**Product**
A wheeled indoor robot base that shows obstacle avoidance with our solid-state lidar, for university labs, courses and trade-fair stands. Buyers run their own software on a laptop that rides along.

**Volume and price**
- 100 a year
- Mid-priced: above a hobby kit, below an industrial vehicle

**It must carry**
- Our lidar: 320 x 240 picture, about 90° wide, 4 m range, 12 V and 5 V, 10 W, M3 holes on a 56 mm square
- A 13-inch laptop, open and in use, 306 x 205 mm, joined by USB
- 27 kg of payload, of which up to 2 kg may be sensors beside the laptop
- Buyers' own sensors round the front and rear

**Performance**
- 0.6 m/s or more with full payload
- Turns on the spot within a 600 mm circle
- Measures its travel in steps of 5 mm or finer
- Runs 2 hours at an average of 60 W, on 12 V
- No more than 16 kg with laptop, without payload

**Safety**
- Stops within 0.5 m from full speed, fully loaded
- Also notices glass, and objects too close or too low for the lidar
- A hand-operated stop cuts the motors without software

**Use**
- Dry, level indoor floors; no ramps or door sills
- Batteries can be changed with hand tools, without disturbing the electronics

**Making it**
We have a general prototype and small-series shop with machining, sheet metal, printing, welding and electronics assembly. Local suppliers offer casting, moulding, extrusion, plating and coating.

---

**What 27 kg asks of the wheels**

The base will weigh about 14.5 kg, so the loaded robot is 41.5 kg, or 407 N. I allow 3% rolling resistance, which is 12 N. Wheels of 155 mm at 100 rpm give π × 0.155 × 100/60 = 0.81 m/s unloaded.

With the load centred, the worst wheel load is half the weight, 204 N, when the other supports carry nothing. The worst support load comes when the driven wheels carry nothing.

**Two driven wheels and two casters**

Turning on the spot calls for two driven wheels on the middle line. With a single caster behind, 27 kg placed 100 mm ahead of the axle would need the base's own mass centre 27 × 100/14.5 = 186 mm behind it. That is nearly at the edge, so I put a caster at each end, 185 mm from the middle.

The casters are unsprung. Springs would have to suit both an empty and a full base, and the floors are level. The price is real: a 6 mm sill under the front caster raises the axle line by 6 × 225/370 = 3.6 mm, and the drive tyres lose their grip.

**Two decks, with the batteries underneath**

One 451 mm disc would lose 39% of its area to the laptop alone. A second deck 127 mm higher takes laptop, lidar and stop button, and leaves the lower one for boards and payload. The laptop's rear corners overhang the upper deck by up to 29 mm.

Two hours at 60 W is 120 Wh. Two 12 V, 7.5 Ah sealed lead-acid batteries hold a nominal 180 Wh. Lithium would be lighter, but it needs cell protection and the mass limit doesn't demand it. The batteries lie on their sides on a shelf 66.7 mm below the deck. Stood up, their 94 mm cases would push the 9.5 mm shelf into the floor. Together they are 188.6 mm wide, between gearcases 203 mm apart.

**Worm gearmotors that stand through the deck**

Each wheel has a window-lift motor with a 50:1 worm gear, rated at an estimated 1.9 N·m and stalling at 9.6 N·m. Two at rated torque push with 2 × 1.9/0.0775 = 49 N, four times the rolling resistance. A planetary gearmotor would be more efficient, but the worm also resists rolling when power is off.

The worm lies 26 mm above the axle, level with the deck, so the motors stand up through two elliptical openings. Turned over, the 46 mm cans would reach down to 28.5 mm and strike the shelf, whose top is at 36.2 mm.

**Keeping the wheel's weight off the gearbox**

The tyre's middle is 79 mm outboard of the gearcase's middle. Carried by the gearbox alone, 204 N would load its bushes with an average of 204 × 79/27 = 600 N, even if they used the case's full 27 mm length. An R8 ball bearing in a milled aluminium block leaves the whole gearbox about 204 × 31/48 = 130 N. That remainder stays open: the motor's maker must state what the bushes bear, or each axle needs a second bearing.

The stainless axle sleeves the 10 mm motor shaft for 15 mm, and a cross slot takes the torque from the shaft's flats. At the clip groove, 10 mm across, bending is 204 × 27/98 = 56 MPa. Sharp corners can triple that at every turn, so fatigue has to be worked out, and a ring with a shallower groove chosen if it fails.

The wheel rim splits in two, because an 86 mm tyre bead won't stretch over a 96 mm flange. A roll pin in a hub slot carries torque, and a screw clamps the hub to the axle's end.

**Casters that swivel under load**

With both casters trailing and the load centred, the front one can see 407 × 225/370 = 248 N. Its 40 mm trail makes that 9.9 N·m, or 380 N on each of two 608 bearings 26 mm apart. Their static rating is 1370 N.

A spacer joins the inner rings, and the lower bearing stays 0.5 mm off its shoulder. The kingpin therefore can't clamp through the balls. Each caster plate has a boss in a deck pocket for side loads, but three screws in HDPE still take the tilt. One can pull with 248 × 24/38 = 157 N. Its hold under lasting load must be proved, or bolts put through the deck.

**Seeing glass and the near floor**

The lens is 321 mm high. The picture's lower edge falls about 37° below level and meets the floor some 0.4 m ahead of the deck. Glass may not show at all. A contact bumper would report only after 41.5 kg had hit something, so three ultrasonic rangers look out at 0° and 52° to each side.

For travel, a 36-slot disc on each axle passes two photo interrupters. That gives 144 counts a turn, or 487/144 = 3.4 mm.

**How 100 a year gets made**

No piece justifies a mould or casting pattern:

- Decks and shelf are routed from HDPE, in which screws form their own threads.
- Bearing blocks, caster plates and caster stems are milled from 6061 aluminium.
- Posts, spacers, axles, rims and acetal caster hubs are turned. Rims and drive axles are then milled for their slots.
- Ranger stands are laser-cut and bent, so each has only one bend.
- The lidar holder is printed in PETG, with a gabled side window and threaded inserts.
- The lens plate and encoder discs are laser-cut.

Motors, tyres, bearings, batteries, switches and rangers are bought.

**Power, the stop button and the leads**

Each battery has a 20 A fuse beside its plus tab. A rear board holds the motor relay, breakers and main switch. Driver and control boards are stacked in the middle.

The red mushroom switch breaks the relay's coil circuit, and the relay then lays the motor bridges on a braking resistor. No software is involved. Battery and motor leads are AWG14 for the 20 A stall current. Long leads are tied down along the decks, and none crosses a wheel or swivel joint.

**Building and servicing it**

Casters and drives go under the lower deck first. The shelf is loaded and wired on the bench, then hung on the bearing blocks by four screws. Boards, rangers and posts follow, then the finished upper deck and the laptop. The battery connectors are plugged in last.

To change batteries, raise the base, unplug two connectors under the deck and take out the same four screws. The boards stay untouched.

**Check against the brief**

- **Payload, 27 kg: missed.** Swivel bearings have margin, though an off-centre load adds to the figures above. Drive axles, gearbox bushes and caster screws aren't cleared yet. The deck's weakest places are the strips, 18.7 mm wide, between motor openings and wheel notches. HDPE also creeps, and a load in the middle could press the deck onto the battery straps 0.2 mm below. Boards, motors and leads leave the payload only scattered room. It needs a tray above the boards, resting over the bearing blocks; the leads there leave tray and load less than 60 mm under the upper deck, so bulkier loads need longer posts. The tray's stiffness and the risk of tipping have to be worked out, within the 1.5 kg left for mass.
- **Speed: met.** Against 12 N each wheel needs 0.47 N·m and turns at about 95 rpm, or 0.77 m/s. With the batteries down to 10.5 V, 0.67 m/s remain against the 0.6 asked.
- **Turning circle: met at 531 mm**, measured over a caster tyre at its outermost.
- **Travel steps: to be tested.** 144 counts give 3.4 mm. The disc's narrow slots rely on the interrupters' switching point, so every drive is checked for 144 counts both ways.
- **Run time: to be tested.** The nominal 180 Wh hold for a slow discharge. Over two hours, lead-acid gives roughly three quarters of that, 135 Wh against the 120 Wh needed, and less with age. Below 89% of that they fall short, so a replacement age must be set or larger batteries fitted.
- **Mass: to be weighed.** The estimate is 14.5 kg before the tray and the low sensors, which must share the 1.5 kg left. At the full 16 kg, the loads worked out above rise by just under 4%.
- **Stopping: to be tested.** Rated torque alone gives 0.8²/(2 × 1.18) = 0.27 m, before any sensing delay.
- **Glass and near objects: missed for very low things, the rest to be tested.** The rangers look out 148 mm above the floor, so very low things may pass beneath their beams. Low-set sensors must be added beside the front caster's swing. Their number and aim need tests with shoes and flat boxes, and the control board needs inputs for them.
- **Hand stop: met**, by the relay circuit.
- **Lidar and laptop: met**, with M3 inserts on the 56 mm square, 12 V and 5 V, and pads and USB for the 306 × 205 mm laptop. But the upper deck's front edge shades some of the lidar's light toward the near floor, so its picture there needs a test, and the edge a cut-out if it's too dark. **Added sensors: met for screw holes only.** Seven spare pairs of screw holes remain round the lower deck, but no leads are planned for them; buyers must be asked what supply they need. The stop button and USB leads fill the strips beside the laptop, so the upper deck has four more pairs along its front edge, two on each side of the lidar. Whether the deck's 6.35 mm HDPE bears 2 kg there without lasting sag has to be worked out, and a thicker deck fitted if it doesn't. Sensors wider than about 55 mm belong on the outer pairs, or they shade the lidar's light.
- **Level, dry floors: missed for grip.** On slight unevenness the unsprung casters can take weight off the drive tyres. The robot brakes only through those tyres, so the casters must sit slightly higher. Loaded stopping tests must set the gap, and the base will rock a little. Sills are out, and only the axle bearings' shields and the greased gearcases keep dust away.
- **Battery change: met.**
- **Price: not costed.** Parts and shop hours must be added up before release.

The model that follows doesn't have the payload tray, the low-set sensors with their inputs, or the raised casters. All three, and the open checks above, must be settled before its release.

design.py (build123d, millimetres) builds the pieces and their assembly, and ends with product, the parts list, where each made piece names the folder of its shop programs. Its other words: bodies: what moves as one, the first standing still; joins: how the copies of a body hold; joints: a tree, each at 0 in the pose drawn; stops: copies that meet at the end of a range; couples: gears, screws, belts and cables; rolls: how it runs on the floor; order: each copy with the way it comes from, and how far; show: about six seconds of the product at work; along: threaded on before the wire is fixed; carries: the load of its use; yearly: how many are made in a year; spec: the ratings, loads, sizes and flows of such a product; drives: what moves each axis; tools: tool points with their payload; unit: two parts of one bought reducer or screw; harnesses: wires and cables with their ends, holds and runs, cut to length. Part 1 of 3:

FILE: design.py
"""Two-deck mobile base with a solid-state lidar, for level indoor floors. Forward is -y, the left wheel is at +x."""

from math import atan2, cos, degrees, radians, sin, sqrt, tan

from build123d import *


# Threads: major diameter, pitch
UNC_KINGPIN, UNC_QUARTER, UNC_6, UNC_4 = (7.94, 1.411), (6.35, 1.27), (3.5, 0.794), (2.85, 0.635)  # 5/16-18, 1/4-20, #6-32, #4-40
M3, M5, M22 = (3, 0.5), (5, 0.8), (22, 1)
CLEAR_QUARTER, CLEAR_6, CLEAR_4, CLEAR_M3, CLEAR_M5 = 6.8, 3.9, 3.2, 3.4, 5.5
PILOT_6, PILOT_4, PILOT_M3 = 2.8, 2.25, 2.4  # screws form their own threads in HDPE
SINK_D, SINK_ANGLE = 12.9, 82  # for 1/4-20 flat heads, ASME B18.3
LEAD_IN, EDGE = 0.5, 0.3
WASHER_D, WASHER_T = 9, 0.8
INSERT_D, INSERT_L = 4, 5
SPRING_GRIP = 0.03  # spring pins and plugs over their holes

# Wheels
TRACK, TYRE_D, TYRE_W = 394, 155, 31
AXLE_Z = TYRE_D / 2
TREAD_COUNT, TREAD_DEPTH, TREAD_GAP, TREAD_SLANT, TYRE_WALL = 36, 1.5, 2, 25, 3
RIM_D, RIM_W, RIM_FLANGE_T, BEAD_D = 96, 26, 2.5, 86
RIM_JOINT, RIM_PILOT_D, RIM_PILOT_L = -7, 82, 1.5
RIM_FACE_D, RIM_FACE, DISH_D, DISH_FLOOR = 84, 11, 56, 9
RIM_POCKET_D, RIM_WEB, HUB_D, HUB_BORE = 62, 5, 28, 12.7
HUB_FLOOR = 6  # the hub screw clamps the floor of the blind bore on the axle's end
RIM_BOLT_R, RIM_BOLTS, RING_BORE = 37, 6, 64
VALVE_R, VALVE_HOLE_D, VALVE_SLOT_W, VALVE_SLOT_TOP, VALVE_D = 29, 16, 8, 3.5, 6
VALVE_TIP, VALVE_CAP_D, VALVE_CAP_L = TYRE_W / 2, 9.5, 9  # Schrader valve, outward within the tyre's width; its hole takes a 14 mm pump chuck
WHEEL_POSE = -16

# Bearing blocks: sizes from the axle, x along the robot, y up, z outward
BLOCK_IN, BLOCK_T, BLOCK_L, BLOCK_H, BLOCK_TOP = 151, 19, 94, 66.7, 25.4
BLOCK_OUT, BLOCK_MID, BLOCK_BOTTOM = BLOCK_IN + BLOCK_T, BLOCK_IN + BLOCK_T / 2, BLOCK_TOP - BLOCK_H
BLOCK_FOOT_L, BLOCK_KNEE, BLOCK_CORNER = 66, -30, 3
DECK_SCREW_PITCH, SHELF_SCREW_PITCH, BLOCK_THREAD_L, BLOCK_HOLE_L = 50.8, 38, 12, 15
BEARING_BORE, BEARING_D, BEARING_W, BEARING_LIP_D = 12.7, 28.575, 7.94, 24  # R8 ball bearing
BEARING_SEAT_D = round(BEARING_D - 0.01, 3)  # M7
KEEPER_AT = [(-17.5, 0), (17.5, 0)]  # washers over the outer ring
SMALL_THREAD_L, SMALL_HOLE_L = 7, 8.5
MOTOR_X, MOTOR_LOW, MOTOR_HIGH = 39.5, -25, 15
MOTOR_LUGS = [(-MOTOR_X, MOTOR_LOW), (MOTOR_X, MOTOR_LOW), (-MOTOR_X, MOTOR_HIGH)]
MOTOR_HOLES = [*MOTOR_LUGS, (MOTOR_X, MOTOR_HIGH)]  # one block serves both sides
MOTOR_BORE_D, MOTOR_BORE_L = 9.5, 5.5
SPACER_D, SPACER_L = 9.54, 25.4
# The spacers are pressed into the block, and their spigots centre the gearcase on the bearing
SPACER_SEAT_D, SPACER_SEAT_L, SPIGOT_D, SPIGOT_L, LUG_SEAT_D = 9.5, 5, 7.4, 1.5, 7.5

# Axles: places along x from the robot's middle
AXLE_IN, AXLE_OUT, AXLE_D, AXLE_SEAT_D = 132.5, TRACK / 2 + HUB_FLOOR, 12.66, 12.71
COLLAR_IN, COLLAR_D = 144, 18
CLIP_GROOVE_D, CLIP_GROOVE_W, CLIP_T = 10, 1.3, 1.2  # DIN 6799
COUPLING_D, COUPLING_BORE, COUPLING_L, DRIVE_SLOT_W, DRIVE_SLOT_L = 16, 10.03, 15, 6, 10
PIN_AT, PIN_D, PIN_L, PIN_HOLE_D, PIN_SLOT_W = 187, 3.175, 25.4, 3.2, 3.3
PIN_SLOT_FLOOR = PIN_AT + PIN_D / 2 + 0.6 - TRACK / 2  # clear of the pin, which takes only torque
AXLE_THREAD_L, AXLE_HOLE_L, HUB_WASHER_T = 10.3, 12.4, 1.6

# Encoders
PCB_T, PCB_HOLE_D = 1.6, 3.2
DISC_D, DISC_T, DISC_BORE, DISC_SLOTS, DISC_SLOT_R, DISC_SLOT_L = 31, 0.8, COUPLING_D + 0.15, 36, 12.5, 3.4
DISC_SLOT_W = 0.7  # narrower than the bars, as the interrupters switch on the edge of their beam
ENCODER_W, ENCODER_IN, ENCODER_OUT, ENCODER_RECESS = 50.8, -16.5, 10, 5  # x from the block's inner face
ENCODER_HOLES = [(5.3, -12.7), (5.3, 12.7)]
ENCODER_Z = BLOCK_TOP - ENCODER_RECESS
FORK_X, FORK_Y = COLLAR_IN - DISC_T / 2 - BLOCK_IN, 3.5  # 3 1/4 slots apart, for quadrature
FORK_L, FORK_W, FORK_H, FORK_GAP, FORK_PINS = 13, 6.4, 10.8, 5, (10, 2.54)  # ITR9608

# Gearmotors: x from the worm's axis, y and z from the axle
WORM_X, WORM_Z, WORM_D, GEAR_RATIO = 121, 26, 9, 50  # ratio and centre distance
CASE_D, CASE_IN, CASE_OUT, COVER_OUT = 60, -16.5, 7.5, 10.5
LUG_FACE, LUG_T, LUG_D = BLOCK_IN - SPACER_L - WORM_X, 9, 10
NECK_Y, FLANGE_Y, CAN_Y, CAN_L, CAN_D, CAN_W = 20.5, 47, 55, 72, 46, 35
OUTPUT_D, ARMATURE_SHAFT_D, COMMUTATOR_D, BRUSH_Y = 10, 6, 12, 48
LEAD_Y, LEAD_Z = 33, WORM_Z + 17
COVER_SEAM, COVER_EAR, COVER_EAR_D, COVER_SCREW_R, SEAM_W = -9.5, -11.5, 7.5, 33, 0.5

# Decks
DECK_D, DECK_T, UPPER_T = 451, 9.5, 6.35
DECK_Z = AXLE_Z + BLOCK_TOP
DECK_TOP = DECK_Z + DECK_T
NOTCH_X, NOTCH_L, NOTCH_R, NOTCH_TIP_R = 171.5, 165, 16, 4
OPENING_Y, OPENING_L, OPENING_W = 50.8, 203, 63.5
CABLE_HOLE_D, CABLE_HOLE_Y = 16, 82
RIM_HOLE_R, RIM_HOLE_PITCH, RIM_HOLE_STEP = 217, 44, 26
BLIND_DEPTH = 8
POST_D, POST_L, POST_THREAD_L, POST_HOLE_L = 12, 127, 15, 18
POST_AT = [(sx * 163, sy * 100) for sx in (1, -1) for sy in (-1, 1)]
UPPER_Z = DECK_TOP + POST_L
UPPER_TOP = UPPER_Z + UPPER_T
UPPER_CABLE_HOLES = [(-165, -28), (165, -28)]

# Battery shelf
SHELF_L, SHELF_W, SHELF_MIDDLE, SHELF_CORNER = 336.6, 177.8, 222, 8
SHELF_TOP = DECK_Z - BLOCK_H
SHELF_Z = SHELF_TOP - DECK_T
BATTERY_L, BATTERY_W, BATTERY_H, BATTERY_GAP = 151, 65, 94, 0.6  # 12 V 7.5 Ah, on their sides, bottom to bottom
TAB_Y, TAB_L, TAB_PITCH, TAB_RISE = -62, 10, 36, 5  # 6.35 mm tabs in the open front corners
FUSE_X, FUSE_Y, FUSE_SIZE, FUSE_CAP_H, FUSE_EAR, FUSE_LEAD_PITCH, FUSE_LEAD_Z = 126, -56, (20, 12, 16), 12, 11, 8, 8
STRAP_X, STRAP_W, STRAP_T, STRAP_SLOT_W = 75, 20, 1.5, 7
BATTERY_POST_D, BATTERY_POST_L, BATTERY_THREAD_L, BATTERY_HOLE_L = 6.35, 15.9, 8, 10
BATTERY_POST_AT = [(s * x, y) for s in (1, -1) for x, y in ((49, -79), (49, 79), (98, 0))]

SWIVEL_Y, TRAIL, CASTER_D, CASTER_W, CASTER_X = 185, 40, 76, 23, 18.5
PLATE_HOLE_R, PLATE_CORNER, PLATE_T = 22, 5, 3.2
# The boss stands in a pocket of the deck, and takes the wheels' push off the screws
PLATE_BOSS_D, PLATE_BOSS_L, PLATE_POCKET_D, PLATE_NOSE_D, PLATE_H = 19.9, 7.5, 20, 12.2, 4.4
SWIVEL_BORE, SWIVEL_D, SWIVEL_W = 8, 22, 7  # 608 ball bearings, 1370 N static
# The upper bearing sits on its shoulder and locates the stem. The lower one is pressed by both rings, on a pilot, until it meets the spacer;
# it stays clear of its shoulder, so that the kingpin doesn't clamp through the balls
SWIVEL_SEAT_D, SWIVEL_FLOAT = SWIVEL_D - 0.01, 0.5
BARREL_D, BARREL_H, BARREL_BORE, BLADE_TOP = 26, 33, 19, 27.5
BARREL_Z = DECK_Z - PLATE_H - BARREL_H
SWIVEL_SPACER_D, SWIVEL_SPACER_BORE, SWIVEL_SPACER_L, KINGPIN_L = 12.2, 8.2, BARREL_H - 2 * SWIVEL_W, 44.45
BLADE_T, BLADE_BLEND, BLADE_EYE_R, BLADE_KNEE, BLADE_THROAT = 6.35, 5.5, 7.5, 29, 19
EYE_Z = CASTER_D / 2 - BARREL_Z
CASTER_AXLE_D, CASTER_AXLE_L, EYE_BORE, CASTER_BORE = 6, 54.6, 6.03, 6.2
CASTER_HUB_D, CASTER_HUB_W, CASTER_SEAT_D, CASTER_FLANGE_T = 42, 21, 37, 2
CASTER_NOSE_D, CASTER_NOSE, CASTER_DISH_D, CASTER_DISH = 11, -15, 28, 8.5

# Ultrasonic rangers
RANGER_ANGLES = (-2 * RIM_HOLE_STEP, 0, 2 * RIM_HOLE_STEP)
STAND_R, STAND_T, STAND_BEND_R, STAND_W, STAND_NECK_W, STAND_CORNER = DECK_D / 2, 2.5, 2.5, 52, 14, 2
STAND_HEAD_H, STAND_EYE_Z, STAND_EYE_D, STAND_FOOT_W, STAND_FOOT = 27, 36, 16.5, 54, (5.2, 16)
RIM_HOLE_LINE = sqrt(RIM_HOLE_R**2 - (RIM_HOLE_PITCH / 2) ** 2)
RANGER_L, RANGER_W, RANGER_GAP, TRANSDUCER_PITCH, TRANSDUCER_D, TRANSDUCER_L = 45.7, 21.3, 10, 25.4, 16, 12
RANGER_HOLES = [(-20.3, 8.1), (20.3, -8.1)]

# Boards
STANDOFF_SHORT, STANDOFF_LONG, STANDOFF_STUD = 8, 30, 6
STACK_Y, STACK_SIZE, STACK_PITCH, BOARD_CORNER = 10, (76, 76), (67, 67), 3
POWER_Y, POWER_SIZE, POWER_PITCH = 157, (100, 90), (90, 80)
BOARD_Z = DECK_TOP + STANDOFF_SHORT
CONTROL_Z = BOARD_Z + PCB_T + STANDOFF_LONG
ROCKER_AT, ROCKER_PINS, ROCKER_PIVOT, ROCKER_THROW = (30, 32), 7, 13, 12  # main switch

# Motor stop: a 22 mm panel switch on the upper deck, beside the keyboard
STOP_AT, STOP_HOLE_D, STOP_BEZEL_D, STOP_BEZEL_H, STOP_NECK_L, STOP_BODY_D, STOP_BODY_L = (183, 72), 22.3, 29, 9, 16, 20, 34
STOP_HEAD_D, STOP_HEAD_H, STOP_STEM_D, STOP_TRAVEL, STOP_TAB_L, STOP_TAB_PITCH, STOP_NUT_H = 40, 12, 14, 4, 7, 8, 6

# Lidar: y from the holder's back, z from its foot
LIDAR_Y, HOLDER_W, HOLDER_H, HOLDER_DEPTH, HOLDER_WALL, HOLDER_FLOOR = -118, 78, 112, 38, 3, 7
LENS_Z, LENS_D, LENS_L, LIDAR_PITCH, LIDAR_SEAT = 75, 38, 42, 56, 28
HOLDER_FEET = [(sx * 28, y) for sx in (1, -1) for y in (-9, -31)]
LIDAR_FACE = LIDAR_SEAT + PCB_T
LENS_PLATE_W, LENS_PLATE_H, LENS_PLATE_T, LENS_PLATE_BORE = 66, 64, 3, 39
EMITTER_X, EMITTER_Z, DIFFUSER_W, DIFFUSER_H, DIFFUSER_L = 19.5, 25, 31, 34, 29
GREEN_PLUG_X, GREEN_PLUG_WAYS, GREEN_PLUG_W, GREEN_PLUG_H, SOCKET_Y, SOCKET_TOP = 4.5, 6, 23.7, 16, -34.5, 109
JACK_X, JACK_Y, JACK_PLUG_L, JACK_PIN_D, JACK_PIN_L = 21, -37, 34, 3.5, 14  # 3.5 mm jack, IEC 60603-11
LIDAR_USB_Y, LIDAR_USB_Z, GREEN_PLUG_NOSE = -12.8, 30, (22.4, 6)

# Laptop
LAPTOP_X, LAPTOP_W, LAPTOP_DEPTH, LAPTOP_T = 4, 306, 205, 11
PAD_X, PAD_Y, PAD_L, PAD_W, PAD_T, PAD_PITCH = 105, 100, 100, 25, 3.2, 76  # hook-and-loop pads
HINGE_Y, HINGE_RISE, HINGE_D, HINGE_X = -8, 14.5, 10, 105
HINGE_Z = UPPER_TOP + PAD_T + HINGE_RISE
PORT_Y = 28  # USB-A sockets
LID_L, LID_T, LID_LEAN = 189, 6, 36
SCREEN_W, SCREEN_H, SCREEN_Z, SCREEN_ROOM = 288, 162, 102, 1.5

# Cable tie mounts: x, y, and the angle from x at which the cable runs
DECK_TIES = [(66, 72, 0), (-66, 72, 0), (78, -22, 0), (-78, -22, 0), (-108, -116, 0), (56, -112, 100), (78, -100, -75),
             (-104, -62, 0), (-124, -76, 180), (-66, 22, 90), (-50, -118, 280), (48, -6, 270), (-48, -6, 90), (84, 157, 0)]
PACK_PLUG_X, PACK_PLUG_Y = 66, -92  # the batteries' XT60 pairs lie under the deck
UNDER_TIES = [(s * 30, PACK_PLUG_Y, 180) for s in (1, -1)]
UPPER_TIES = [(-128, -58, -35), (120, -85, 35), (-200, 74, 35)]
TIE_REACH, TIE_H, TIE_FOOT_T = 8, 5, 2.5


def polar(radius, angle):
    return radius * cos(radians(angle)), radius * sin(radians(angle))


def corners(pitch, centre=(0, 0)):
    return [(centre[0] + sx * pitch[0] / 2, centre[1] + sy * pitch[1] / 2) for sx in (-1, 1) for sy in (-1, 1)]


def tie_screws(ties):
    return [(x + polar(TIE_REACH, a + 90)[0], y + polar(TIE_REACH, a + 90)[1]) for x, y, a in ties]


PLATE_HOLES = [polar(PLATE_HOLE_R, a) for a in (-90, 30, 150)]
RIM_BOLT_AT = [polar(RIM_BOLT_R, (k + 0.5) * 360 / RIM_BOLTS) for k in range(RIM_BOLTS)]
RIM_HOLE_HALF = degrees(atan2(RIM_HOLE_PITCH / 2, RIM_HOLE_LINE))
RIM_HOLES = [polar(RIM_HOLE_R, end + k * RIM_HOLE_STEP + s * RIM_HOLE_HALF) for end in (-90, 90) for k in range(-2, 3) for s in (-1, 1)]
SENSOR_HOLES = [polar(RIM_HOLE_R, -90 + k * RIM_HOLE_STEP + s * RIM_HOLE_HALF) for k in (-2, -1, 1, 2) for s in (-1, 1)]  # upper deck, on both sides of the lidar
DECK_SCREW_AT = corners((2 * BLOCK_MID, DECK_SCREW_PITCH))
SHELF_SCREW_AT = corners((2 * BLOCK_MID, SHELF_SCREW_PITCH))
CABLE_HOLES = [(0, -CABLE_HOLE_Y), (0, CABLE_HOLE_Y)]
CASTER_SCREW_AT = [(s * x, s * (y - SWIVEL_Y)) for s in (1, -1) for x, y in PLATE_HOLES]
SWIVEL_AT = [(0, -SWIVEL_Y), (0, SWIVEL_Y)]
FUSE_SCREW_AT = [(s * FUSE_X, FUSE_Y + FUSE_EAR) for s in (1, -1)]
STACK_HOLES, POWER_HOLES = corners(STACK_PITCH, (0, STACK_Y)), corners(POWER_PITCH, (0, POWER_Y))
STRAP_SLOTS = corners((2 * STRAP_X, BATTERY_L + STRAP_SLOT_W))
PAD_SCREW_AT = corners((2 * PAD_X, PAD_PITCH), (0, PAD_Y))
HOLDER_SCREW_AT = [(x, LIDAR_Y + y) for x, y in HOLDER_FEET]
LIDAR_HOLES = corners((LIDAR_PITCH, LIDAR_PITCH))
ON_BASE = (Align.CENTER, Align.CENTER, Align.MIN)
HANGING = (Align.CENTER, Align.CENTER, Align.MAX)


# ---------------------------------------------------------------- sketches


def half_section(points, plane=Plane.XZ):
    """Half of a round piece, from (radius, z) points."""
    with BuildSketch(plane) as section:
        Polygon(*points, align=None)
    return section.sketch


def rod_section(d, length, edge, start=0):
    r, end = d / 2, start + length
    return half_section([(0, start), (r - edge, start), (r, start + edge), (r, end - edge), (r - edge, end), (0, end)])


def lower_deck_outline():
    with BuildSketch() as outline:
        Circle(DECK_D / 2)
        with Locations((NOTCH_X + NOTCH_L / 2, 0), (-NOTCH_X - NOTCH_L / 2, 0)):
            RectangleRounded(NOTCH_L, NOTCH_L, NOTCH_R, mode=Mode.SUBTRACT)
        fillet([v for v in outline.vertices() if abs(v.X) > NOTCH_X + NOTCH_R + 1], NOTCH_TIP_R)
        with Locations((WORM_X, OPENING_Y), (-WORM_X, OPENING_Y)):
            Ellipse(OPENING_W / 2, OPENING_L / 2, mode=Mode.SUBTRACT)
    return outline.sketch


def shelf_outline():
    half = [(SHELF_MIDDLE / 2, -SHELF_W / 2), (SHELF_L / 2, -BLOCK_FOOT_L / 2), (SHELF_L / 2, BLOCK_FOOT_L / 2), (SHELF_MIDDLE / 2, SHELF_W / 2)]
    with BuildSketch() as outline:
        Polygon(*half, *[(-x, -y) for x, y in half], align=None)
        fillet(outline.vertices(), SHELF_CORNER)
        with Locations(*STRAP_SLOTS):
            SlotCenterToCenter(STRAP_W, STRAP_SLOT_W, mode=Mode.SUBTRACT)
    return outline.sketch


def block_outline():
    half = [(BLOCK_FOOT_L / 2, BLOCK_BOTTOM), (BLOCK_L / 2, BLOCK_KNEE), (BLOCK_L / 2, BLOCK_TOP)]
    with BuildSketch() as outline:
        Polygon(*half, *[(-x, y) for x, y in half[::-1]], align=None)
        fillet(outline.vertices(), BLOCK_CORNER)
    return outline.sketch


def encoder_outline(margin=0, corner=1, plane=Plane.XY):
    half = [(ENCODER_IN, -ENCODER_W / 2 - margin), (1.5 + margin, -ENCODER_W / 2 - margin), (ENCODER_OUT + margin, -ENCODER_W / 2 + 8.5 - margin)]
    with BuildSketch(plane) as outline:
        Polygon(*half, *[(x, -y) for x, y in half[::-1]], align=None)
        fillet(outline.vertices(), corner)
    return outline.sketch


def encoder_recess(plane=Plane.XY):
    return encoder_outline(0.4, 3.5, plane)


def drive_slot(plane=Plane.XY):
    """The axle's cross slot; x runs along the axle from the motor's end."""
    with BuildSketch(plane) as outline:
        with Locations((COUPLING_L + DRIVE_SLOT_L / 2, 0)):
            SlotCenterToCenter(DRIVE_SLOT_L, DRIVE_SLOT_W)
    return outline.sketch


def caster_plate_outline():
    with BuildSketch() as outline:
        Polygon(*PLATE_HOLES, align=None)
        offset(amount=PLATE_CORNER)
    return outline.sketch


def stem_plan():
    with BuildSketch() as plan:
        Circle(BARREL_D / 2)
        Rectangle(BLADE_T, TRAIL + 2 * BLADE_EYE_R, align=(Align.CENTER, Align.MIN))
        fillet([v for v in plan.vertices() if 1 < v.Y < BARREL_D / 2], BLADE_BLEND)
    return plan.sketch


def stem_side(plane=Plane.XY):
    back = -BARREL_D / 2 - 2
    low, high = [(TRAIL + polar(BLADE_EYE_R, a)[0], EYE_Z + polar(BLADE_EYE_R, a)[1]) for a in (206, 21)]
    with BuildSketch(plane) as side:
        with BuildLine():
            Polyline(high, (BLADE_KNEE, BLADE_TOP), (back, BLADE_TOP), (back, 0), (BLADE_THROAT, 0), low)
            ThreePointArc(low, (TRAIL, EYE_Z - BLADE_EYE_R), high)
        make_face()
        fillet([v for v in side.vertices() if abs(v.X - BLADE_KNEE) < 0.01], 18)
        fillet([v for v in side.vertices() if abs(v.X - BLADE_THROAT) < 0.01], BLADE_BLEND)
    return side.sketch


def stand_face(plane=Plane.XY):
    """The stand's upright, from the end of the bend."""
    bend = STAND_T + STAND_BEND_R
    with BuildSketch(plane) as upright:
        with Locations((0, bend)):
            Rectangle(STAND_NECK_W, STAND_EYE_Z - bend, align=(Align.CENTER, Align.MIN))
        with Locations((0, STAND_EYE_Z)):
            Rectangle(STAND_W, STAND_HEAD_H)
        fillet([v for v in upright.vertices() if v.Y > bend + 1], STAND_CORNER)
        with Locations((0, STAND_EYE_Z)):
            with GridLocations(TRANSDUCER_PITCH, 0, 2, 1):
                Circle(STAND_EYE_D / 2, mode=Mode.SUBTRACT)
            with Locations(*RANGER_HOLES):
                Circle(CLEAR_4 / 2, mode=Mode.SUBTRACT)
    return upright.sketch


def stand_foot():
    """The stand's foot, from the end of the bend."""
    bend, (near, far) = STAND_T + STAND_BEND_R, STAND_FOOT
    with BuildSketch() as foot:
        with Locations((0, near)):
            RectangleRounded(STAND_FOOT_W, far - near, STAND_CORNER, align=(Align.CENTER, Align.MIN))
        with Locations((0, bend)):
            Rectangle(STAND_NECK_W, near, align=(Align.CENTER, Align.MIN))
        with Locations((0, STAND_R - RIM_HOLE_LINE)), GridLocations(RIM_HOLE_PITCH, 0, 2, 1):
            Circle(CLEAR_6 / 2, mode=Mode.SUBTRACT)
    return foot.sketch


def tyre_section(inset=0, foot=BEAD_D / 2):
    """The tyre's cross-section, or that of a layer inside it."""
    bead, side, crown = RIM_W / 2 - RIM_FLANGE_T - inset, TYRE_W / 2 - inset, TYRE_D / 2 - inset
    lip, widest = RIM_D / 2 + 0.5, (TYRE_D - TYRE_W) / 2
    with BuildSketch(Plane.XZ) as section:
        with BuildLine():
            Polyline((lip, bead), (foot, bead), (foot, -bead), (lip, -bead))
            ThreePointArc((widest, -side), (crown, 0), (widest, side))
            for s in (1, -1):
                TangentArc((widest, s * side), (lip, s * bead), tangent=(-1, 0))
        make_face()
    return section.sketch


# ---------------------------------------------------------------- frame


def make_lower_deck():
    with BuildPart() as deck:
        extrude(lower_deck_outline(), DECK_T)
        with Locations((0, 0, DECK_T)):
            with Locations(*DECK_SCREW_AT):
                CounterSinkHole(CLEAR_QUARTER / 2, SINK_D / 2, counter_sink_angle=SINK_ANGLE)
            with Locations(*POST_AT):
                Hole(CLEAR_QUARTER / 2)
            with Locations(*CABLE_HOLES):
                Hole(CABLE_HOLE_D / 2)
            with Locations(*RIM_HOLES, *tie_screws(DECK_TIES + UNDER_TIES)):
                Hole(PILOT_6 / 2)
            with Locations(*STACK_HOLES, *POWER_HOLES):
                Hole(PILOT_M3 / 2)
        with BuildSketch():  # blind holes from below
            with Locations(*CASTER_SCREW_AT):
                Circle(PILOT_6 / 2)
            with Locations(*SWIVEL_AT):
                Circle(PLATE_POCKET_D / 2)
        extrude(amount=BLIND_DEPTH, mode=Mode.SUBTRACT)
        chamfer([e for e in deck.edges().filter_by(GeomType.CIRCLE).group_by(Axis.Z)[0] if abs(e.radius - PLATE_POCKET_D / 2) < 0.01], EDGE)
    return deck.part


def make_upper_deck():
    with BuildPart() as deck:
        Cylinder(DECK_D / 2, UPPER_T, align=ON_BASE)
        with Locations(*POST_AT):
            Hole(CLEAR_QUARTER / 2)
        with Locations(*UPPER_CABLE_HOLES):
            Hole(CABLE_HOLE_D / 2)
        with Locations(STOP_AT):
            Hole(STOP_HOLE_D / 2)
        with Locations(*HOLDER_SCREW_AT):
            Hole(CLEAR_M3 / 2)
        with Locations(*SENSOR_HOLES, *tie_screws(UPPER_TIES)):
            Hole(PILOT_6 / 2)
        with Locations(*PAD_SCREW_AT):
            Hole(PILOT_4 / 2)
    return deck.part


def make_battery_shelf():
    with BuildPart() as shelf:
        extrude(shelf_outline(), DECK_T)
        with Locations(Rot(180, 0, 0)), Locations(*SHELF_SCREW_AT):
            CounterSinkHole(CLEAR_QUARTER / 2, SINK_D / 2, counter_sink_angle=SINK_ANGLE)
        with Locations(*BATTERY_POST_AT):
            Hole(CLEAR_4 / 2)
        with Locations(*FUSE_SCREW_AT):
            Hole(PILOT_6 / 2)
    return shelf.part


def make_deck_post():
    with BuildPart() as post:
        revolve(rod_section(POST_D, POST_L, LEAD_IN), Axis.Z)
        with Locations((0, 0, 0), (0, 0, POST_L)):
            Hole(UNC_QUARTER[0] / 2, POST_HOLE_L)
    return post.part


def make_battery_post():
    with BuildPart() as post:
        revolve(rod_section(BATTERY_POST_D, BATTERY_POST_L, EDGE), Axis.Z)
        Hole(UNC_4[0] / 2, BATTERY_HOLE_L)
    return post.part


# ---------------------------------------------------------------- drives


def make_bearing_block():
    top = Plane((0, BLOCK_TOP, 0), x_dir=(0, 0, 1), z_dir=(0, 1, 0))
    bottom = Plane((0, BLOCK_BOTTOM, 0), x_dir=(0, 0, 1), z_dir=(0, -1, 0))
    with BuildPart() as block:
        extrude(block_outline(), BLOCK_T)
        with Locations((0, 0, BLOCK_T)):
            CounterBoreHole(BEARING_LIP_D / 2, BEARING_SEAT_D / 2, BEARING_W)
        chamfer([e for e in block.edges().filter_by(GeomType.CIRCLE).group_by(Axis.Z)[-1] if e.radius > BEARING_LIP_D / 2], LEAD_IN)
        with Locations((0, 0, BLOCK_T)):
            with Locations(*MOTOR_HOLES):
                CounterBoreHole(CLEAR_M5 / 2, MOTOR_BORE_D / 2, MOTOR_BORE_L)
            with Locations(*KEEPER_AT):
                Hole(UNC_4[0] / 2, SMALL_HOLE_L)
        with Locations(*[Pos(*at) * Rot(180, 0, 0) for at in MOTOR_HOLES]):
            CounterSinkHole(SPACER_SEAT_D / 2, SPACER_SEAT_D / 2 + EDGE, SPACER_SEAT_L, 90)
        extrude(encoder_recess(top), -ENCODER_RECESS, mode=Mode.SUBTRACT)
        with Locations(top.offset(-ENCODER_RECESS)), Locations(*ENCODER_HOLES):
            Hole(UNC_4[0] / 2, SMALL_HOLE_L)
        for side, pitch in ((top, DECK_SCREW_PITCH), (bottom, SHELF_SCREW_PITCH)):
            with Locations(side), Locations((BLOCK_T / 2, -pitch / 2), (BLOCK_T / 2, pitch / 2)):
                Hole(UNC_QUARTER[0] / 2, BLOCK_HOLE_L)
    return block.part


def spacer_profile():
    """Radius and z of the motor spacer, from the spigot's end to the shoulder's rim."""
    spigot, r = SPIGOT_D / 2, SPACER_D / 2
    return [(spigot - EDGE, 0), (spigot, EDGE), (spigot, SPIGOT_L), (r, SPIGOT_L)]


def make_motor_spacer():
    r, length = SPACER_D / 2, SPIGOT_L + SPACER_L + SPACER_SEAT_L
    with BuildPart() as spacer:
        revolve(half_section([(0, 0), *spacer_profile(), (r, length - EDGE), (r - EDGE, length), (0, length)]), Axis.Z)
        Hole(CLEAR_M5 / 2)
    return spacer.part


def axle_profile():
    """Radius and z of the axle, from the motor's end to the wheel's."""
    r, seat, collar, shoulder = AXLE_D / 2, AXLE_SEAT_D / 2, COLLAR_D / 2, BLOCK_OUT - BEARING_W
    points = [(COUPLING_D / 2 - LEAD_IN, AXLE_IN), (COUPLING_D / 2, AXLE_IN + LEAD_IN), (COUPLING_D / 2, COLLAR_IN), (collar, COLLAR_IN), (collar, shoulder), (seat, shoulder),
              (seat, BLOCK_OUT), (r, BLOCK_OUT + CLIP_GROOVE_W), (r, AXLE_OUT - LEAD_IN), (r - LEAD_IN, AXLE_OUT)]
    return [(radius, x - AXLE_IN) for radius, x in points]


def make_axle():
    length = AXLE_OUT - AXLE_IN
    with BuildPart() as axle:
        revolve(half_section([(0, 0), *axle_profile(), (0, length)]), Axis.Z)
        with BuildSketch(Plane.XY.offset(BLOCK_OUT - AXLE_IN)):
            Circle(COLLAR_D / 2)
            Circle(CLIP_GROOVE_D / 2, mode=Mode.SUBTRACT)
        extrude(amount=CLIP_GROOVE_W, mode=Mode.SUBTRACT)
        with Locations(Rot(180, 0, 0)):
            CounterSinkHole(COUPLING_BORE / 2, COUPLING_BORE / 2 + LEAD_IN, COUPLING_L, 90)
        extrude(drive_slot(Plane.ZX), COLLAR_D, both=True, mode=Mode.SUBTRACT)
        with Locations(Pos(0, 0, PIN_AT - AXLE_IN) * Rot(90, 0, 0)):
            Hole(PIN_HOLE_D / 2)
        with Locations((0, 0, length)):
            Hole(UNC_QUARTER[0] / 2, AXLE_HOLE_L)
    return axle.part


def rim_outside():
    """Radius and z of the rim, from the hub's end to the flange."""
    half, step = RIM_W / 2, RIM_JOINT + RIM_PILOT_L + 0.2
    pilot = RIM_PILOT_D / 2 - 0.05
    return [(HUB_D / 2 - LEAD_IN, -half), (HUB_D / 2, -half + LEAD_IN), (HUB_D / 2, RIM_JOINT), (pilot - LEAD_IN, RIM_JOINT), (pilot, RIM_JOINT + LEAD_IN), (pilot, step),
            (BEAD_D / 2, step), (BEAD_D / 2, half - RIM_FLANGE_T), (RIM_D / 2 - LEAD_IN, half - RIM_FLANGE_T), (RIM_D / 2, half - RIM_FLANGE_T + LEAD_IN)]


def rim_dish():
    """Radius and z of the rim's outer face, from the flange to the screw's hole."""
    return [(RIM_FACE_D / 2 + 1, RIM_W / 2), (RIM_FACE_D / 2 - 1, RIM_FACE), (DISH_D / 2 + 3, RIM_FACE), (DISH_D / 2, DISH_FLOOR), (CLEAR_QUARTER / 2, DISH_FLOOR)]


def rim_bore():
    """Radius and z of the hub's blind bore, from its mouth to the screw's hole."""
    r, mouth = HUB_BORE / 2, -RIM_W / 2
    return [(r + LEAD_IN, mouth), (r, mouth + LEAD_IN), (r, HUB_FLOOR), (CLEAR_QUARTER / 2, HUB_FLOOR)]


def make_rim():
    half = RIM_W / 2
    with BuildPart() as rim:
        revolve(half_section([*rim_outside(), (RIM_D / 2, half - LEAD_IN), (RIM_D / 2 - LEAD_IN, half), *rim_dish(), *rim_bore()[::-1]]), Axis.Z)
        with BuildSketch(Plane.XY.offset(RIM_WEB)):
            Circle(RIM_POCKET_D / 2)
            Circle(HUB_D / 2, mode=Mode.SUBTRACT)
        extrude(amount=RIM_JOINT - RIM_WEB, mode=Mode.SUBTRACT)
        with Locations((VALVE_R, 0)):
            Hole(VALVE_HOLE_D / 2)
        with Locations((VALVE_R, 0, VALVE_SLOT_TOP)):
            Box(RIM_D / 2, VALVE_SLOT_W, RIM_W, align=(Align.MIN, Align.CENTER, Align.MAX), mode=Mode.SUBTRACT)
        with Locations((0, 0, PIN_SLOT_FLOOR)):
            Box(PIN_SLOT_W, HUB_D + 2, RIM_W, align=HANGING, mode=Mode.SUBTRACT)
        with Locations(*RIM_BOLT_AT):
            Hole(CLEAR_6 / 2)
    return rim.part


def ring_outside():
    flange, lip = RIM_FLANGE_T - RIM_W / 2, RIM_JOINT + RIM_PILOT_L
    return [(BEAD_D / 2 - LEAD_IN, lip), (BEAD_D / 2, lip - LEAD_IN), (BEAD_D / 2, flange), (RIM_D / 2 - LEAD_IN, flange), (RIM_D / 2, flange - LEAD_IN)]


def ring_inside():
    lip = RIM_JOINT + RIM_PILOT_L
    return [(RIM_PILOT_D / 2 + EDGE, lip), (RIM_PILOT_D / 2, lip - EDGE), (RIM_PILOT_D / 2, RIM_JOINT), (RING_BORE / 2, RIM_JOINT), (RING_BORE / 2, -RIM_W / 2)]


def make_rim_ring():
    with BuildPart() as ring:
        revolve(half_section([*ring_outside(), (RIM_D / 2, LEAD_IN - RIM_W / 2), (RIM_D / 2 - LEAD_IN, -RIM_W / 2), *ring_inside()[::-1]]), Axis.Z)
        with Locations(*RIM_BOLT_AT):
            Hole(UNC_6[0] / 2)
    return ring.part


def make_encoder_disc():
    with BuildPart() as disc:
        with BuildSketch():
            Circle(DISC_D / 2)
            Circle(DISC_BORE / 2, mode=Mode.SUBTRACT)
            with PolarLocations(DISC_SLOT_R, DISC_SLOTS):
                Rectangle(DISC_SLOT_L, DISC_SLOT_W, mode=Mode.SUBTRACT)
        extrude(amount=DISC_T)
    return disc.part


def make_tyre():
    shoulder = TYRE_D / 2 - 9
    with BuildPart() as gap:
        lean = TYRE_W / 2 * tan(radians(TREAD_SLANT))
        zigzag = [(lean / 2, -TYRE_W / 2), (-lean / 8, -2.7), (lean / 8, 2.7), (-lean / 2, TYRE_W / 2)]
        with BuildSketch(Plane.YZ.offset(shoulder)):
            Polygon(*[(y + TREAD_GAP / 2, z) for y, z in zigzag], *[(y - TREAD_GAP / 2, z) for y, z in zigzag[::-1]], align=None)
        extrude(amount=TYRE_W / 2)
    with BuildPart() as tyre:
        revolve(tyre_section(), Axis.Z)
        with PolarLocations(0, TREAD_COUNT, 180 / TREAD_COUNT):
            add(gap.part, mode=Mode.SUBTRACT)
        with BuildSketch(Plane.XZ):
            with Locations(*[(shoulder, z) for z in (-9.8, -2.7, 2.7, 9.8)]):
                Rectangle(TYRE_W, 1.4, align=(Align.MIN, Align.CENTER))
        revolve(axis=Axis.Z, mode=Mode.SUBTRACT)
        revolve(tyre_section(TREAD_DEPTH, BEAD_D / 2 + 1), Axis.Z)
        revolve(tyre_section(TYRE_WALL, BEAD_D / 2 - 1), Axis.Z, mode=Mode.SUBTRACT)
    return tyre.part


def make_inner_tube():
    with BuildPart() as tube:
        revolve(tyre_section(TYRE_WALL + 0.1), Axis.Z)
        with BuildLine(Plane.XZ) as stem:
            FilletPolyline((BEAD_D / 2 + 0.5, 0), (VALVE_R, 0), (VALVE_R, VALVE_TIP - 1), radius=5)
        with BuildSketch(Plane.YZ.offset(BEAD_D / 2 + 0.5)):
            Circle(VALVE_D / 2)
        sweep(path=stem.line)
        with Locations((VALVE_R, 0, VALVE_TIP)):
            Cylinder(VALVE_CAP_D / 2, VALVE_CAP_L, align=HANGING)
        chamfer(tube.edges().group_by(Axis.Z)[-1], 1)
        revolve(tyre_section(TYRE_WALL + 1.1, BEAD_D / 2 + 1), Axis.Z, mode=Mode.SUBTRACT)
    return tube.part


def make_gearcase(right=False):
    """The worm box; its origin is on the axle, under the worm."""
    worm = Plane((0, 0, WORM_Z), x_dir=(1, 0, 0), z_dir=(0, 1, 0))
    with BuildPart() as case:
        for d, start, end in ((CASE_D, CASE_IN, CASE_OUT), (CASE_D - 6, CASE_OUT, COVER_OUT), (OUTPUT_D + 3, CASE_IN - 3, CASE_IN)):
            with Locations(Plane.YZ.offset(start)):
                Cylinder(d / 2, end - start, align=ON_BASE)
        with Locations(Plane.YZ.offset(COVER_EAR)), PolarLocations(COVER_SCREW_R, 3, 180, 270):
            Cylinder(COVER_EAR_D / 2, -COVER_EAR, align=ON_BASE)
            Cone(2.2, 2.8, 2.3, align=HANGING)  # the cover's ears and screw heads
        with BuildSketch(Plane.YZ.offset(COVER_SEAM)):
            Circle(CASE_D)
            Circle(CASE_D / 2 - SEAM_W, mode=Mode.SUBTRACT)
            with PolarLocations(COVER_SCREW_R, 3, 180, 270):
                Circle(COVER_EAR_D / 2 - SEAM_W, mode=Mode.SUBTRACT)
        extrude(amount=SEAM_W, mode=Mode.SUBTRACT)
        with BuildSketch(Plane.YZ.offset(LUG_FACE)):
            for y, z in MOTOR_LUGS:
                SlotCenterPoint((y * 0.75, z * 0.75), (y, z), LUG_D)
        extrude(amount=-LUG_T)
        with Locations(worm.offset(-24)):
            Cylinder(7.2, 24 + NECK_Y, align=ON_BASE)
            Cylinder(3, 11, align=HANGING)  # end-play screw
        with BuildSketch(worm.offset(-24)):
            RegularPolygon(5, 6, major_radius=False)
        extrude(amount=-5)
        with BuildSketch(worm.offset(NECK_Y)):
            with Locations(((CASE_IN + CASE_OUT) / 2 + 2, 0)):
                RectangleRounded(CASE_OUT - CASE_IN + 5, 28, 5)
        extrude(amount=FLANGE_Y - NECK_Y)
        for start, end, inset in ((FLANGE_Y, CAN_Y - 2 - SEAM_W, 0), (FLANGE_Y, CAN_Y, 2 * SEAM_W), (CAN_Y - 2, CAN_Y, 0)):  # the case's flange, a gasket and the can's flange
            with BuildSketch(worm.offset(start)):
                RectangleRounded(CAN_W + 2 - inset, CAN_D + 1 - inset, 13)
                SlotOverall(62 - inset, 13 - inset, rotation=30)
            extrude(amount=end - start)
        with Locations((CASE_OUT, FLANGE_Y, WORM_Z)):
            Box(8.5, 8.5, 16, align=(Align.MIN, Align.MAX, Align.CENTER))  # brush housing
        with Locations(worm.offset(CAN_Y)), PolarLocations(25.5, 2, 30):
            Cone(4.8, 3.5, 4, align=ON_BASE)  # heads of the can's screws
        with Locations((CASE_IN + 6, LEAD_Y, LEAD_Z - 2)):
            Box(12, 14, 10)  # lead outlet
        with Locations(Plane.YZ):
            Cylinder(WORM_Z - 2, 12, mode=Mode.SUBTRACT)
        with Locations(Plane.YZ.offset(CASE_IN)):
            Cylinder(OUTPUT_D / 2 + 0.03, CASE_D, align=ON_BASE, mode=Mode.SUBTRACT)
        for d, start in ((ARMATURE_SHAFT_D + 0.06, -22), (WORM_D + 1.5, -14)):
            with Locations(worm.offset(start)):
                Cylinder(d / 2, CAN_Y - start, align=ON_BASE, mode=Mode.SUBTRACT)
        with Locations(worm.offset(BRUSH_Y - 7)):
            Box(COMMUTATOR_D + 3, 24, CAN_Y, align=ON_BASE, mode=Mode.SUBTRACT)
        with Locations(Plane.YZ.offset(LUG_FACE)), Locations(*MOTOR_LUGS):
            CounterBoreHole(M5[0] / 2, LUG_SEAT_D / 2, SPIGOT_L + EDGE, LUG_T)
        if right:
            mirror(about=Plane.YZ, mode=Mode.REPLACE)
    return case.part


def make_motor_can():
    with BuildPart() as can:
        with BuildSketch():
            Circle(CAN_D / 2)
            Rectangle(CAN_W, CAN_D, mode=Mode.INTERSECT)
        extrude(amount=CAN_L)
        chamfer(can.edges().group_by(Axis.Z)[-1], 1.5)
        revolve(half_section([(0, CAN_L), (16, CAN_L), (14, CAN_L + 3), (14, CAN_L + 11), (13, CAN_L + 12), (7.5, CAN_L + 12), (4.5, CAN_L + 18.5), (0, CAN_L + 18.5)]), Axis.Z)
        with BuildSketch():
            Circle(CAN_D / 2 - 1.5)
            Rectangle(CAN_W - 3, CAN_D, mode=Mode.INTERSECT)
        extrude(amount=CAN_L - 2, mode=Mode.SUBTRACT)
        Hole(ARMATURE_SHAFT_D / 2 + 0.03, CAN_L + 12)
    return can.part


def make_motor_magnet():
    with BuildPart() as magnet:
        revolve(half_section([(15.5, 0), (CAN_D / 2 - 1.5, 0), (CAN_D / 2 - 1.5, 48), (15.5, 48)], Plane.XZ.rotated((0, 0, 45))), Axis.Z, 90)
    return magnet.part


def make_motor_brush():
    with BuildPart() as brush:
        Box(5, 5, 12 - COMMUTATOR_D / 2 - 0.05, align=HANGING)
    return brush.part


def make_motor_armature():  # worm, commutator, windings and stack
    shaft = ARMATURE_SHAFT_D / 2
    with BuildPart() as armature:
        revolve(rod_section(ARMATURE_SHAFT_D, CAN_Y + CAN_L + 33.8, LEAD_IN, -21.9), Axis.Z)
        Cylinder(WORM_D / 2, 24)
        with Locations((0, 0, BRUSH_Y)):
            Cylinder(COMMUTATOR_D / 2, 10)
        revolve(half_section([(shaft, CAN_Y + 2), (10, CAN_Y + 4), (13, CAN_Y + 12), (15, CAN_Y + 12), (15, CAN_Y + 56), (13, CAN_Y + 56), (10, CAN_Y + 64), (shaft, CAN_Y + 66)]), Axis.Z)
        with Locations((0, 0, CAN_Y + 34)), PolarLocations(15, 10, 18):
            Box(3, 2, 44, mode=Mode.SUBTRACT)
    return armature.part


def make_worm_wheel():  # with the output shaft and its two flats
    flats = AXLE_IN - WORM_X + COUPLING_L - 1
    with BuildPart() as wheel:
        Cylinder(WORM_Z - WORM_D / 2 - 0.1, 11)
        revolve(rod_section(OUTPUT_D, flats + DRIVE_SLOT_L - CASE_IN, LEAD_IN, CASE_IN + 1), Axis.Z)
        with Locations((0, 0, flats)), GridLocations(DRIVE_SLOT_W - 0.06 + OUTPUT_D, 0, 2, 1):
            Box(OUTPUT_D, OUTPUT_D, DRIVE_SLOT_L + 1, align=ON_BASE, mode=Mode.SUBTRACT)
    return wheel.part


def make_encoder_board():
    with BuildPart() as board:
        extrude(encoder_outline(), PCB_T)
        with Locations(*ENCODER_HOLES):
            Hole(PCB_HOLE_D / 2)
        with Locations((FORK_X, -FORK_Y), (FORK_X, FORK_Y)), GridLocations(*FORK_PINS, 2, 2):
            Hole(0.4)
    return board.part


def make_photo_interrupter():
    with BuildPart() as fork:
        Box(FORK_L, FORK_W, FORK_H, align=HANGING)
        with Locations((0, 0, -2.5)):
            Box(FORK_GAP, FORK_W, FORK_H, align=HANGING, mode=Mode.SUBTRACT)
        with GridLocations(*FORK_PINS, 2, 2):
            Cylinder(0.3, PCB_T + 1, align=ON_BASE)
    return fork.part


# ---------------------------------------------------------------- casters


def make_caster_plate():
    with BuildPart() as plate:
        extrude(caster_plate_outline(), -PLATE_T)
        Cylinder(PLATE_BOSS_D / 2, PLATE_BOSS_L, align=ON_BASE)
        chamfer(plate.edges().group_by(Axis.Z)[-1], LEAD_IN)
        Cylinder(PLATE_NOSE_D / 2, PLATE_H, align=HANGING)
        Hole(UNC_KINGPIN[0] / 2)
        with Locations(*PLATE_HOLES):
            Hole(CLEAR_6 / 2)
    return plate.part


def make_caster_stem():
    with BuildPart() as stem:
        extrude(stem_plan(), BLADE_TOP)
        with Locations((0, TRAIL, 0)):
            Box(BLADE_T, 2 * TRAIL - BARREL_D, BLADE_EYE_R - EYE_Z + 1, align=HANGING)
        extrude(stem_side(Plane.YZ), BARREL_D, both=True, mode=Mode.INTERSECT)
        Cylinder(BARREL_D / 2, BARREL_H, align=ON_BASE)
        Hole(BARREL_BORE / 2)
        for end, depth in ((Pos(0, 0, BARREL_H), SWIVEL_W), (Rot(180, 0, 0), SWIVEL_W + SWIVEL_FLOAT)):
            with Locations(end):
                CounterSinkHole(SWIVEL_SEAT_D / 2, SWIVEL_D / 2 + EDGE, depth, 90)
        with Locations(Plane.YZ), Locations((TRAIL, EYE_Z)):
            Hole(EYE_BORE / 2)
        with Locations(Pos(0, TRAIL + BLADE_EYE_R, EYE_Z) * Rot(90, 0, 0)):
            Hole(M3[0] / 2, BLADE_EYE_R)  # set screw
    return stem.part


def make_swivel_spacer():
    with BuildPart() as spacer:
        revolve(rod_section(SWIVEL_SPACER_D, SWIVEL_SPACER_L, EDGE), Axis.Z)
        Hole(SWIVEL_SPACER_BORE / 2)
    return spacer.part


def make_caster_axle():
    with BuildPart() as axle:
        revolve(rod_section(CASTER_AXLE_D, CASTER_AXLE_L, EDGE), Axis.Z)
        with Locations((0, 0, 0), (0, 0, CASTER_AXLE_L)):
            Hole(UNC_4[0] / 2, SMALL_HOLE_L)
    return axle.part


def make_caster_hub():
    with BuildPart() as hub:
        revolve(rod_section(CASTER_HUB_D, CASTER_HUB_W, LEAD_IN, -CASTER_HUB_W / 2), Axis.Z)
        Cylinder(CASTER_NOSE_D / 2, -CASTER_NOSE, align=HANGING)
        with BuildSketch():
            Circle(CASTER_HUB_D)
            Circle(CASTER_SEAT_D / 2, mode=Mode.SUBTRACT)
        extrude(amount=CASTER_HUB_W / 2 - CASTER_FLANGE_T, both=True, mode=Mode.SUBTRACT)
        with Locations((0, 0, CASTER_HUB_W / 2)):
            CounterBoreHole(CASTER_BORE / 2, CASTER_DISH_D / 2, CASTER_HUB_W / 2 - CASTER_DISH)
    return hub.part


def make_caster_tyre():
    crown = (CASTER_D - CASTER_W) / 2
    with BuildPart() as tyre:
        with BuildSketch(Plane.XZ):
            with Locations((crown, 0)):
                Circle(CASTER_W / 2)
                Rectangle(crown, CASTER_W, align=(Align.MAX, Align.CENTER))
                with PolarLocations(CASTER_W / 2, 6, -50, 120):
                    Rectangle(2, 1, mode=Mode.SUBTRACT)
            Rectangle(CASTER_HUB_D + 0.4, 2 * CASTER_W, mode=Mode.SUBTRACT)
            with Locations((CASTER_SEAT_D / 2, 0)):
                Rectangle(5, CASTER_HUB_W - 2 * CASTER_FLANGE_T, align=(Align.MIN, Align.CENTER))
        revolve(axis=Axis.Z)
    return tyre.part


# ---------------------------------------------------------------- rangers


def make_ranger_stand():
    bend = STAND_T + STAND_BEND_R
    with BuildPart() as stand:
        extrude(stand_face(Plane.XZ), -STAND_T)
        with BuildSketch(Plane.YZ):
            with Locations((bend, bend)):
                Circle(bend)
                Circle(STAND_BEND_R, mode=Mode.SUBTRACT)
            Rectangle(bend, bend, align=Align.MIN, mode=Mode.INTERSECT)
        extrude(amount=STAND_NECK_W / 2, both=True)
        extrude(stand_foot(), STAND_T)
    return stand.part


def make_ranger_board():
    with BuildPart() as board:
        Box(RANGER_L, RANGER_W, PCB_T, align=HANGING)
        with Locations((0, 0, -PCB_T)):
            with Locations((-10, 0), (8, 2)):
                Box(9, 4, 1.5, align=HANGING)
            with Locations((0, 1.5 - RANGER_W / 2)):
                Box(7.6, 3, 2.6, align=HANGING)  # 3-pin header
        with Locations(*RANGER_HOLES):
            Hole(PCB_HOLE_D / 2)
    return board.part


def make_ranger_transducer():
    with BuildPart() as can:
        revolve(rod_section(TRANSDUCER_D, TRANSDUCER_L, 0.4), Axis.Z)
        with Locations((0, 0, TRANSDUCER_L)):
            Hole(6.2, 2)
    return can.part


def make_ranger_grille():
    with BuildPart() as grille:
        Cylinder(6.2, 1, align=ON_BASE)
    return grille.part

# ---------------------------------------------------------------- supply and boards


def make_battery():
    """Lying on its side: the terminal face at x = 0, the case toward +x."""
    with BuildPart() as battery:
        with BuildSketch(Plane.YZ):
            RectangleRounded(BATTERY_L, BATTERY_W, 3)
        extrude(amount=BATTERY_H)
        with BuildSketch(Plane.YZ.offset(12)):
            Rectangle(BATTERY_L + 2, BATTERY_W + 2)
            RectangleRounded(BATTERY_L - 1, BATTERY_W - 1, 3, mode=Mode.SUBTRACT)
        extrude(amount=0.8, mode=Mode.SUBTRACT)  # the lid's seam
        with Locations(*[(-TAB_RISE - 0.4, TAB_Y + TAB_L, s * TAB_PITCH / 2) for s in (1, -1)]):
            Box(TAB_RISE + 0.4, 0.8, 6.35, align=(Align.MIN, Align.MAX, Align.CENTER))
            Box(0.8, TAB_L, 6.35, align=(Align.MIN, Align.MAX, Align.CENTER))
    return battery.part


def make_fuse_holder():  # the leads leave toward -y, the fuse is under the cap
    w, t, h = FUSE_SIZE
    with BuildPart() as holder:
        with BuildSketch():
            RectangleRounded(w, t, 2)
        extrude(amount=h)
        with BuildSketch(Plane.XY.offset(h)):
            RectangleRounded(w - 2, t - 2, 3)
        extrude(amount=FUSE_CAP_H)
        fillet(holder.edges().group_by(Axis.Z)[-1], 1.5)
        with BuildSketch():
            SlotCenterPoint((0, FUSE_EAR / 2), (0, FUSE_EAR), 10)
        extrude(amount=TIE_FOOT_T)
        with Locations((0, FUSE_EAR)):
            Hole(CLEAR_6 / 2)
    return holder.part


def make_stack_board():
    with BuildPart() as board:
        with BuildSketch():
            RectangleRounded(*STACK_SIZE, BOARD_CORNER)
        extrude(amount=PCB_T)
        with GridLocations(*STACK_PITCH, 2, 2):
            Hole(PCB_HOLE_D / 2)
    return board.part


def make_driver_board():
    return make_stack_board()


def make_control_board():
    return make_stack_board()


def make_power_board():
    with BuildPart() as board:
        with BuildSketch():
            RectangleRounded(*POWER_SIZE, BOARD_CORNER)
        extrude(amount=PCB_T)
        with GridLocations(*POWER_PITCH, 2, 2):
            Hole(PCB_HOLE_D / 2)
        with Locations(ROCKER_AT), GridLocations(0, ROCKER_PINS, 1, 2):
            Hole(1.1)
    return board.part


def make_rocker_case():
    with BuildPart() as case:
        Box(13, 19, ROCKER_PIVOT, align=ON_BASE)
        with Locations((0, 0, ROCKER_PIVOT)):
            Box(15, 21, 2, align=ON_BASE)
        with Locations((0, 0, ROCKER_PIVOT - 2.5)):
            Box(10.4, 17, 6, align=ON_BASE, mode=Mode.SUBTRACT)
            Box(10.4, 3, 1, mode=Mode.SUBTRACT)
        with Locations(Pos(0, 0, ROCKER_PIVOT) * Rot(0, 90, 0)):
            Cylinder(0.95, 12)
        with GridLocations(0, ROCKER_PINS, 1, 2):
            Cylinder(0.95, PCB_T + 2, align=HANGING)
    return case.part


def make_rocker():
    keel = 2.5 / cos(radians(ROCKER_THROW))
    wing = 7 * tan(radians(ROCKER_THROW)) - keel
    with BuildPart() as rocker:
        with BuildSketch(Plane.YZ):
            Polygon((0, -keel), (7, wing), (7, 5.5), (0, 4), (-7, 5.5), (-7, wing), align=None)
            Circle(1, mode=Mode.SUBTRACT)
        extrude(amount=5, both=True)
    return rocker.part


def make_stop_switch():  # its origin is on the panel's face
    bezel, neck, body, guide = STOP_BEZEL_D / 2, M22[0] / 2, STOP_BODY_D / 2, STOP_STEM_D / 2 + 0.1
    with BuildPart() as switch:
        revolve(half_section([(0, -STOP_BODY_L), (body, -STOP_BODY_L), (body, -STOP_NECK_L - 1), (neck, -STOP_NECK_L), (neck, 0), (bezel, 0),
                              (bezel, STOP_BEZEL_H - 1), (bezel - 1, STOP_BEZEL_H), (0, STOP_BEZEL_H)]), Axis.Z)
        Cylinder(guide, STOP_BEZEL_H, align=ON_BASE, mode=Mode.SUBTRACT)
        Cylinder(guide + 1, STOP_TRAVEL + 2, align=HANGING, mode=Mode.SUBTRACT)
        with Locations((0, 0, -STOP_BODY_L)), GridLocations(STOP_TAB_PITCH, 0, 2, 1):
            Box(0.5, 2.8, STOP_TAB_L, align=HANGING)
    return switch.part


def make_stop_button():
    r, skirt = STOP_HEAD_D / 2, STOP_BEZEL_H + STOP_TRAVEL + 1
    with BuildPart() as button:
        with BuildSketch(Plane.XZ):
            with BuildLine():
                Polyline((0, skirt + STOP_HEAD_H), (0, skirt), (r, skirt), (r, skirt + STOP_HEAD_H / 2))
                TangentArc((0, skirt + STOP_HEAD_H), (r, skirt + STOP_HEAD_H / 2), tangent=(1, 0))
            make_face()
        revolve(axis=Axis.Z)
        Cylinder(STOP_STEM_D / 2, skirt, align=ON_BASE)
        Cylinder(STOP_STEM_D / 2 + 1, 2, align=HANGING)
    return button.part


# ---------------------------------------------------------------- lidar


def make_lidar_holder():
    with BuildPart() as holder:
        with BuildSketch(Plane.XZ):
            RectangleRounded(HOLDER_W, HOLDER_H, 2, align=(Align.CENTER, Align.MIN))
        extrude(amount=HOLDER_DEPTH)
        with BuildSketch(Plane.XZ.offset(HOLDER_WALL)):
            with Locations((0, HOLDER_FLOOR)):
                Rectangle(HOLDER_W - 2 * HOLDER_WALL, HOLDER_H - HOLDER_FLOOR - HOLDER_WALL, align=(Align.CENTER, Align.MIN))
        extrude(amount=HOLDER_DEPTH, mode=Mode.SUBTRACT)
        with BuildSketch(Plane.XZ):  # bosses, ribbed to the side walls
            with Locations((0, LENS_Z)), GridLocations(LIDAR_PITCH + 6, LIDAR_PITCH, 2, 2):
                RectangleRounded(15, 9, 2)
        extrude(amount=LIDAR_SEAT)
        with Locations((0, 1 - LIDAR_SEAT, HOLDER_H)):  # opening for the plugs
            Box(HOLDER_W - 2 * HOLDER_WALL, HOLDER_DEPTH, HOLDER_WALL, align=(Align.CENTER, Align.MAX, Align.MAX), mode=Mode.SUBTRACT)
        with BuildSketch(Plane.YZ):  # gabled window for the USB plug
            with Locations((LIDAR_USB_Y, LIDAR_USB_Z)):
                Polygon((6, -9), (6, 9), (-5, 9), (-14, 0), (-5, -9), align=None)
        extrude(amount=HOLDER_W, mode=Mode.SUBTRACT)
        with BuildSketch(Plane.XZ):  # vents
            with Locations((0, EMITTER_Z + 2), (0, LENS_Z)), GridLocations(8, 0, 5, 1):
                SlotOverall(28, 3, rotation=90)
        extrude(amount=HOLDER_WALL, mode=Mode.SUBTRACT)
        with Locations(Plane.XZ.offset(LIDAR_SEAT)), Locations((0, LENS_Z)), Locations(*LIDAR_HOLES):
            Hole(INSERT_D / 2, INSERT_L + 2)
        with Locations(*HOLDER_FEET):
            Hole(INSERT_D / 2, HOLDER_FLOOR)
    return holder.part


def make_lens_plate():
    with BuildPart() as plate:
        with BuildSketch():
            RectangleRounded(LENS_PLATE_W, LENS_PLATE_H, 2)
        extrude(amount=LENS_PLATE_T)
        Hole(LENS_PLATE_BORE / 2)
        with Locations(*LIDAR_HOLES):
            Hole(PCB_HOLE_D / 2)
    return plate.part


def make_lidar_sensor_board():
    """Its origin is on the lens axis, on the front face; z is forward."""
    top, socket, jack = SOCKET_TOP - LENS_Z, -SOCKET_Y - LIDAR_FACE, -JACK_Y - LIDAR_FACE
    with BuildPart() as board:
        with Locations((0, top)):
            Box(HOLDER_W - 2 * HOLDER_WALL - 1, SOCKET_TOP - HOLDER_FLOOR - 0.5, PCB_T, align=(Align.CENTER, Align.MAX, Align.MAX))
        Box(10, 9, 1.5, align=ON_BASE)  # 320 x 240 time-of-flight array
        with Locations((GREEN_PLUG_X, top)):
            Box(GREEN_PLUG_W + 0.7, 9, 2 * socket, align=(Align.CENTER, Align.MAX, Align.MIN))
        with Locations((JACK_X, top)):
            Box(7, JACK_PIN_L + 1, jack + 3.5, align=(Align.CENTER, Align.MAX, Align.MIN))
        with BuildSketch(Plane.XZ.offset(-top)):
            with Locations((GREEN_PLUG_X, socket)):
                Rectangle(*GREEN_PLUG_NOSE)
        extrude(amount=6, mode=Mode.SUBTRACT)
        with BuildSketch(Plane.XZ.offset(-top)):
            with Locations((JACK_X, jack)):
                Circle((JACK_PIN_D - SPRING_GRIP) / 2)
        extrude(amount=JACK_PIN_L + EDGE, mode=Mode.SUBTRACT)
        with Locations((0, EMITTER_Z - LENS_Z)), GridLocations(0, 14, 1, 2):
            Cylinder(3.15, 11, align=ON_BASE)  # the emitters' capacitors
        with GridLocations(56, 14, 2, 3):
            Box(6, 7, 2.5, align=ON_BASE)  # regulators
        with Locations(*LIDAR_HOLES):
            Hole(PCB_HOLE_D / 2)
    return board.part
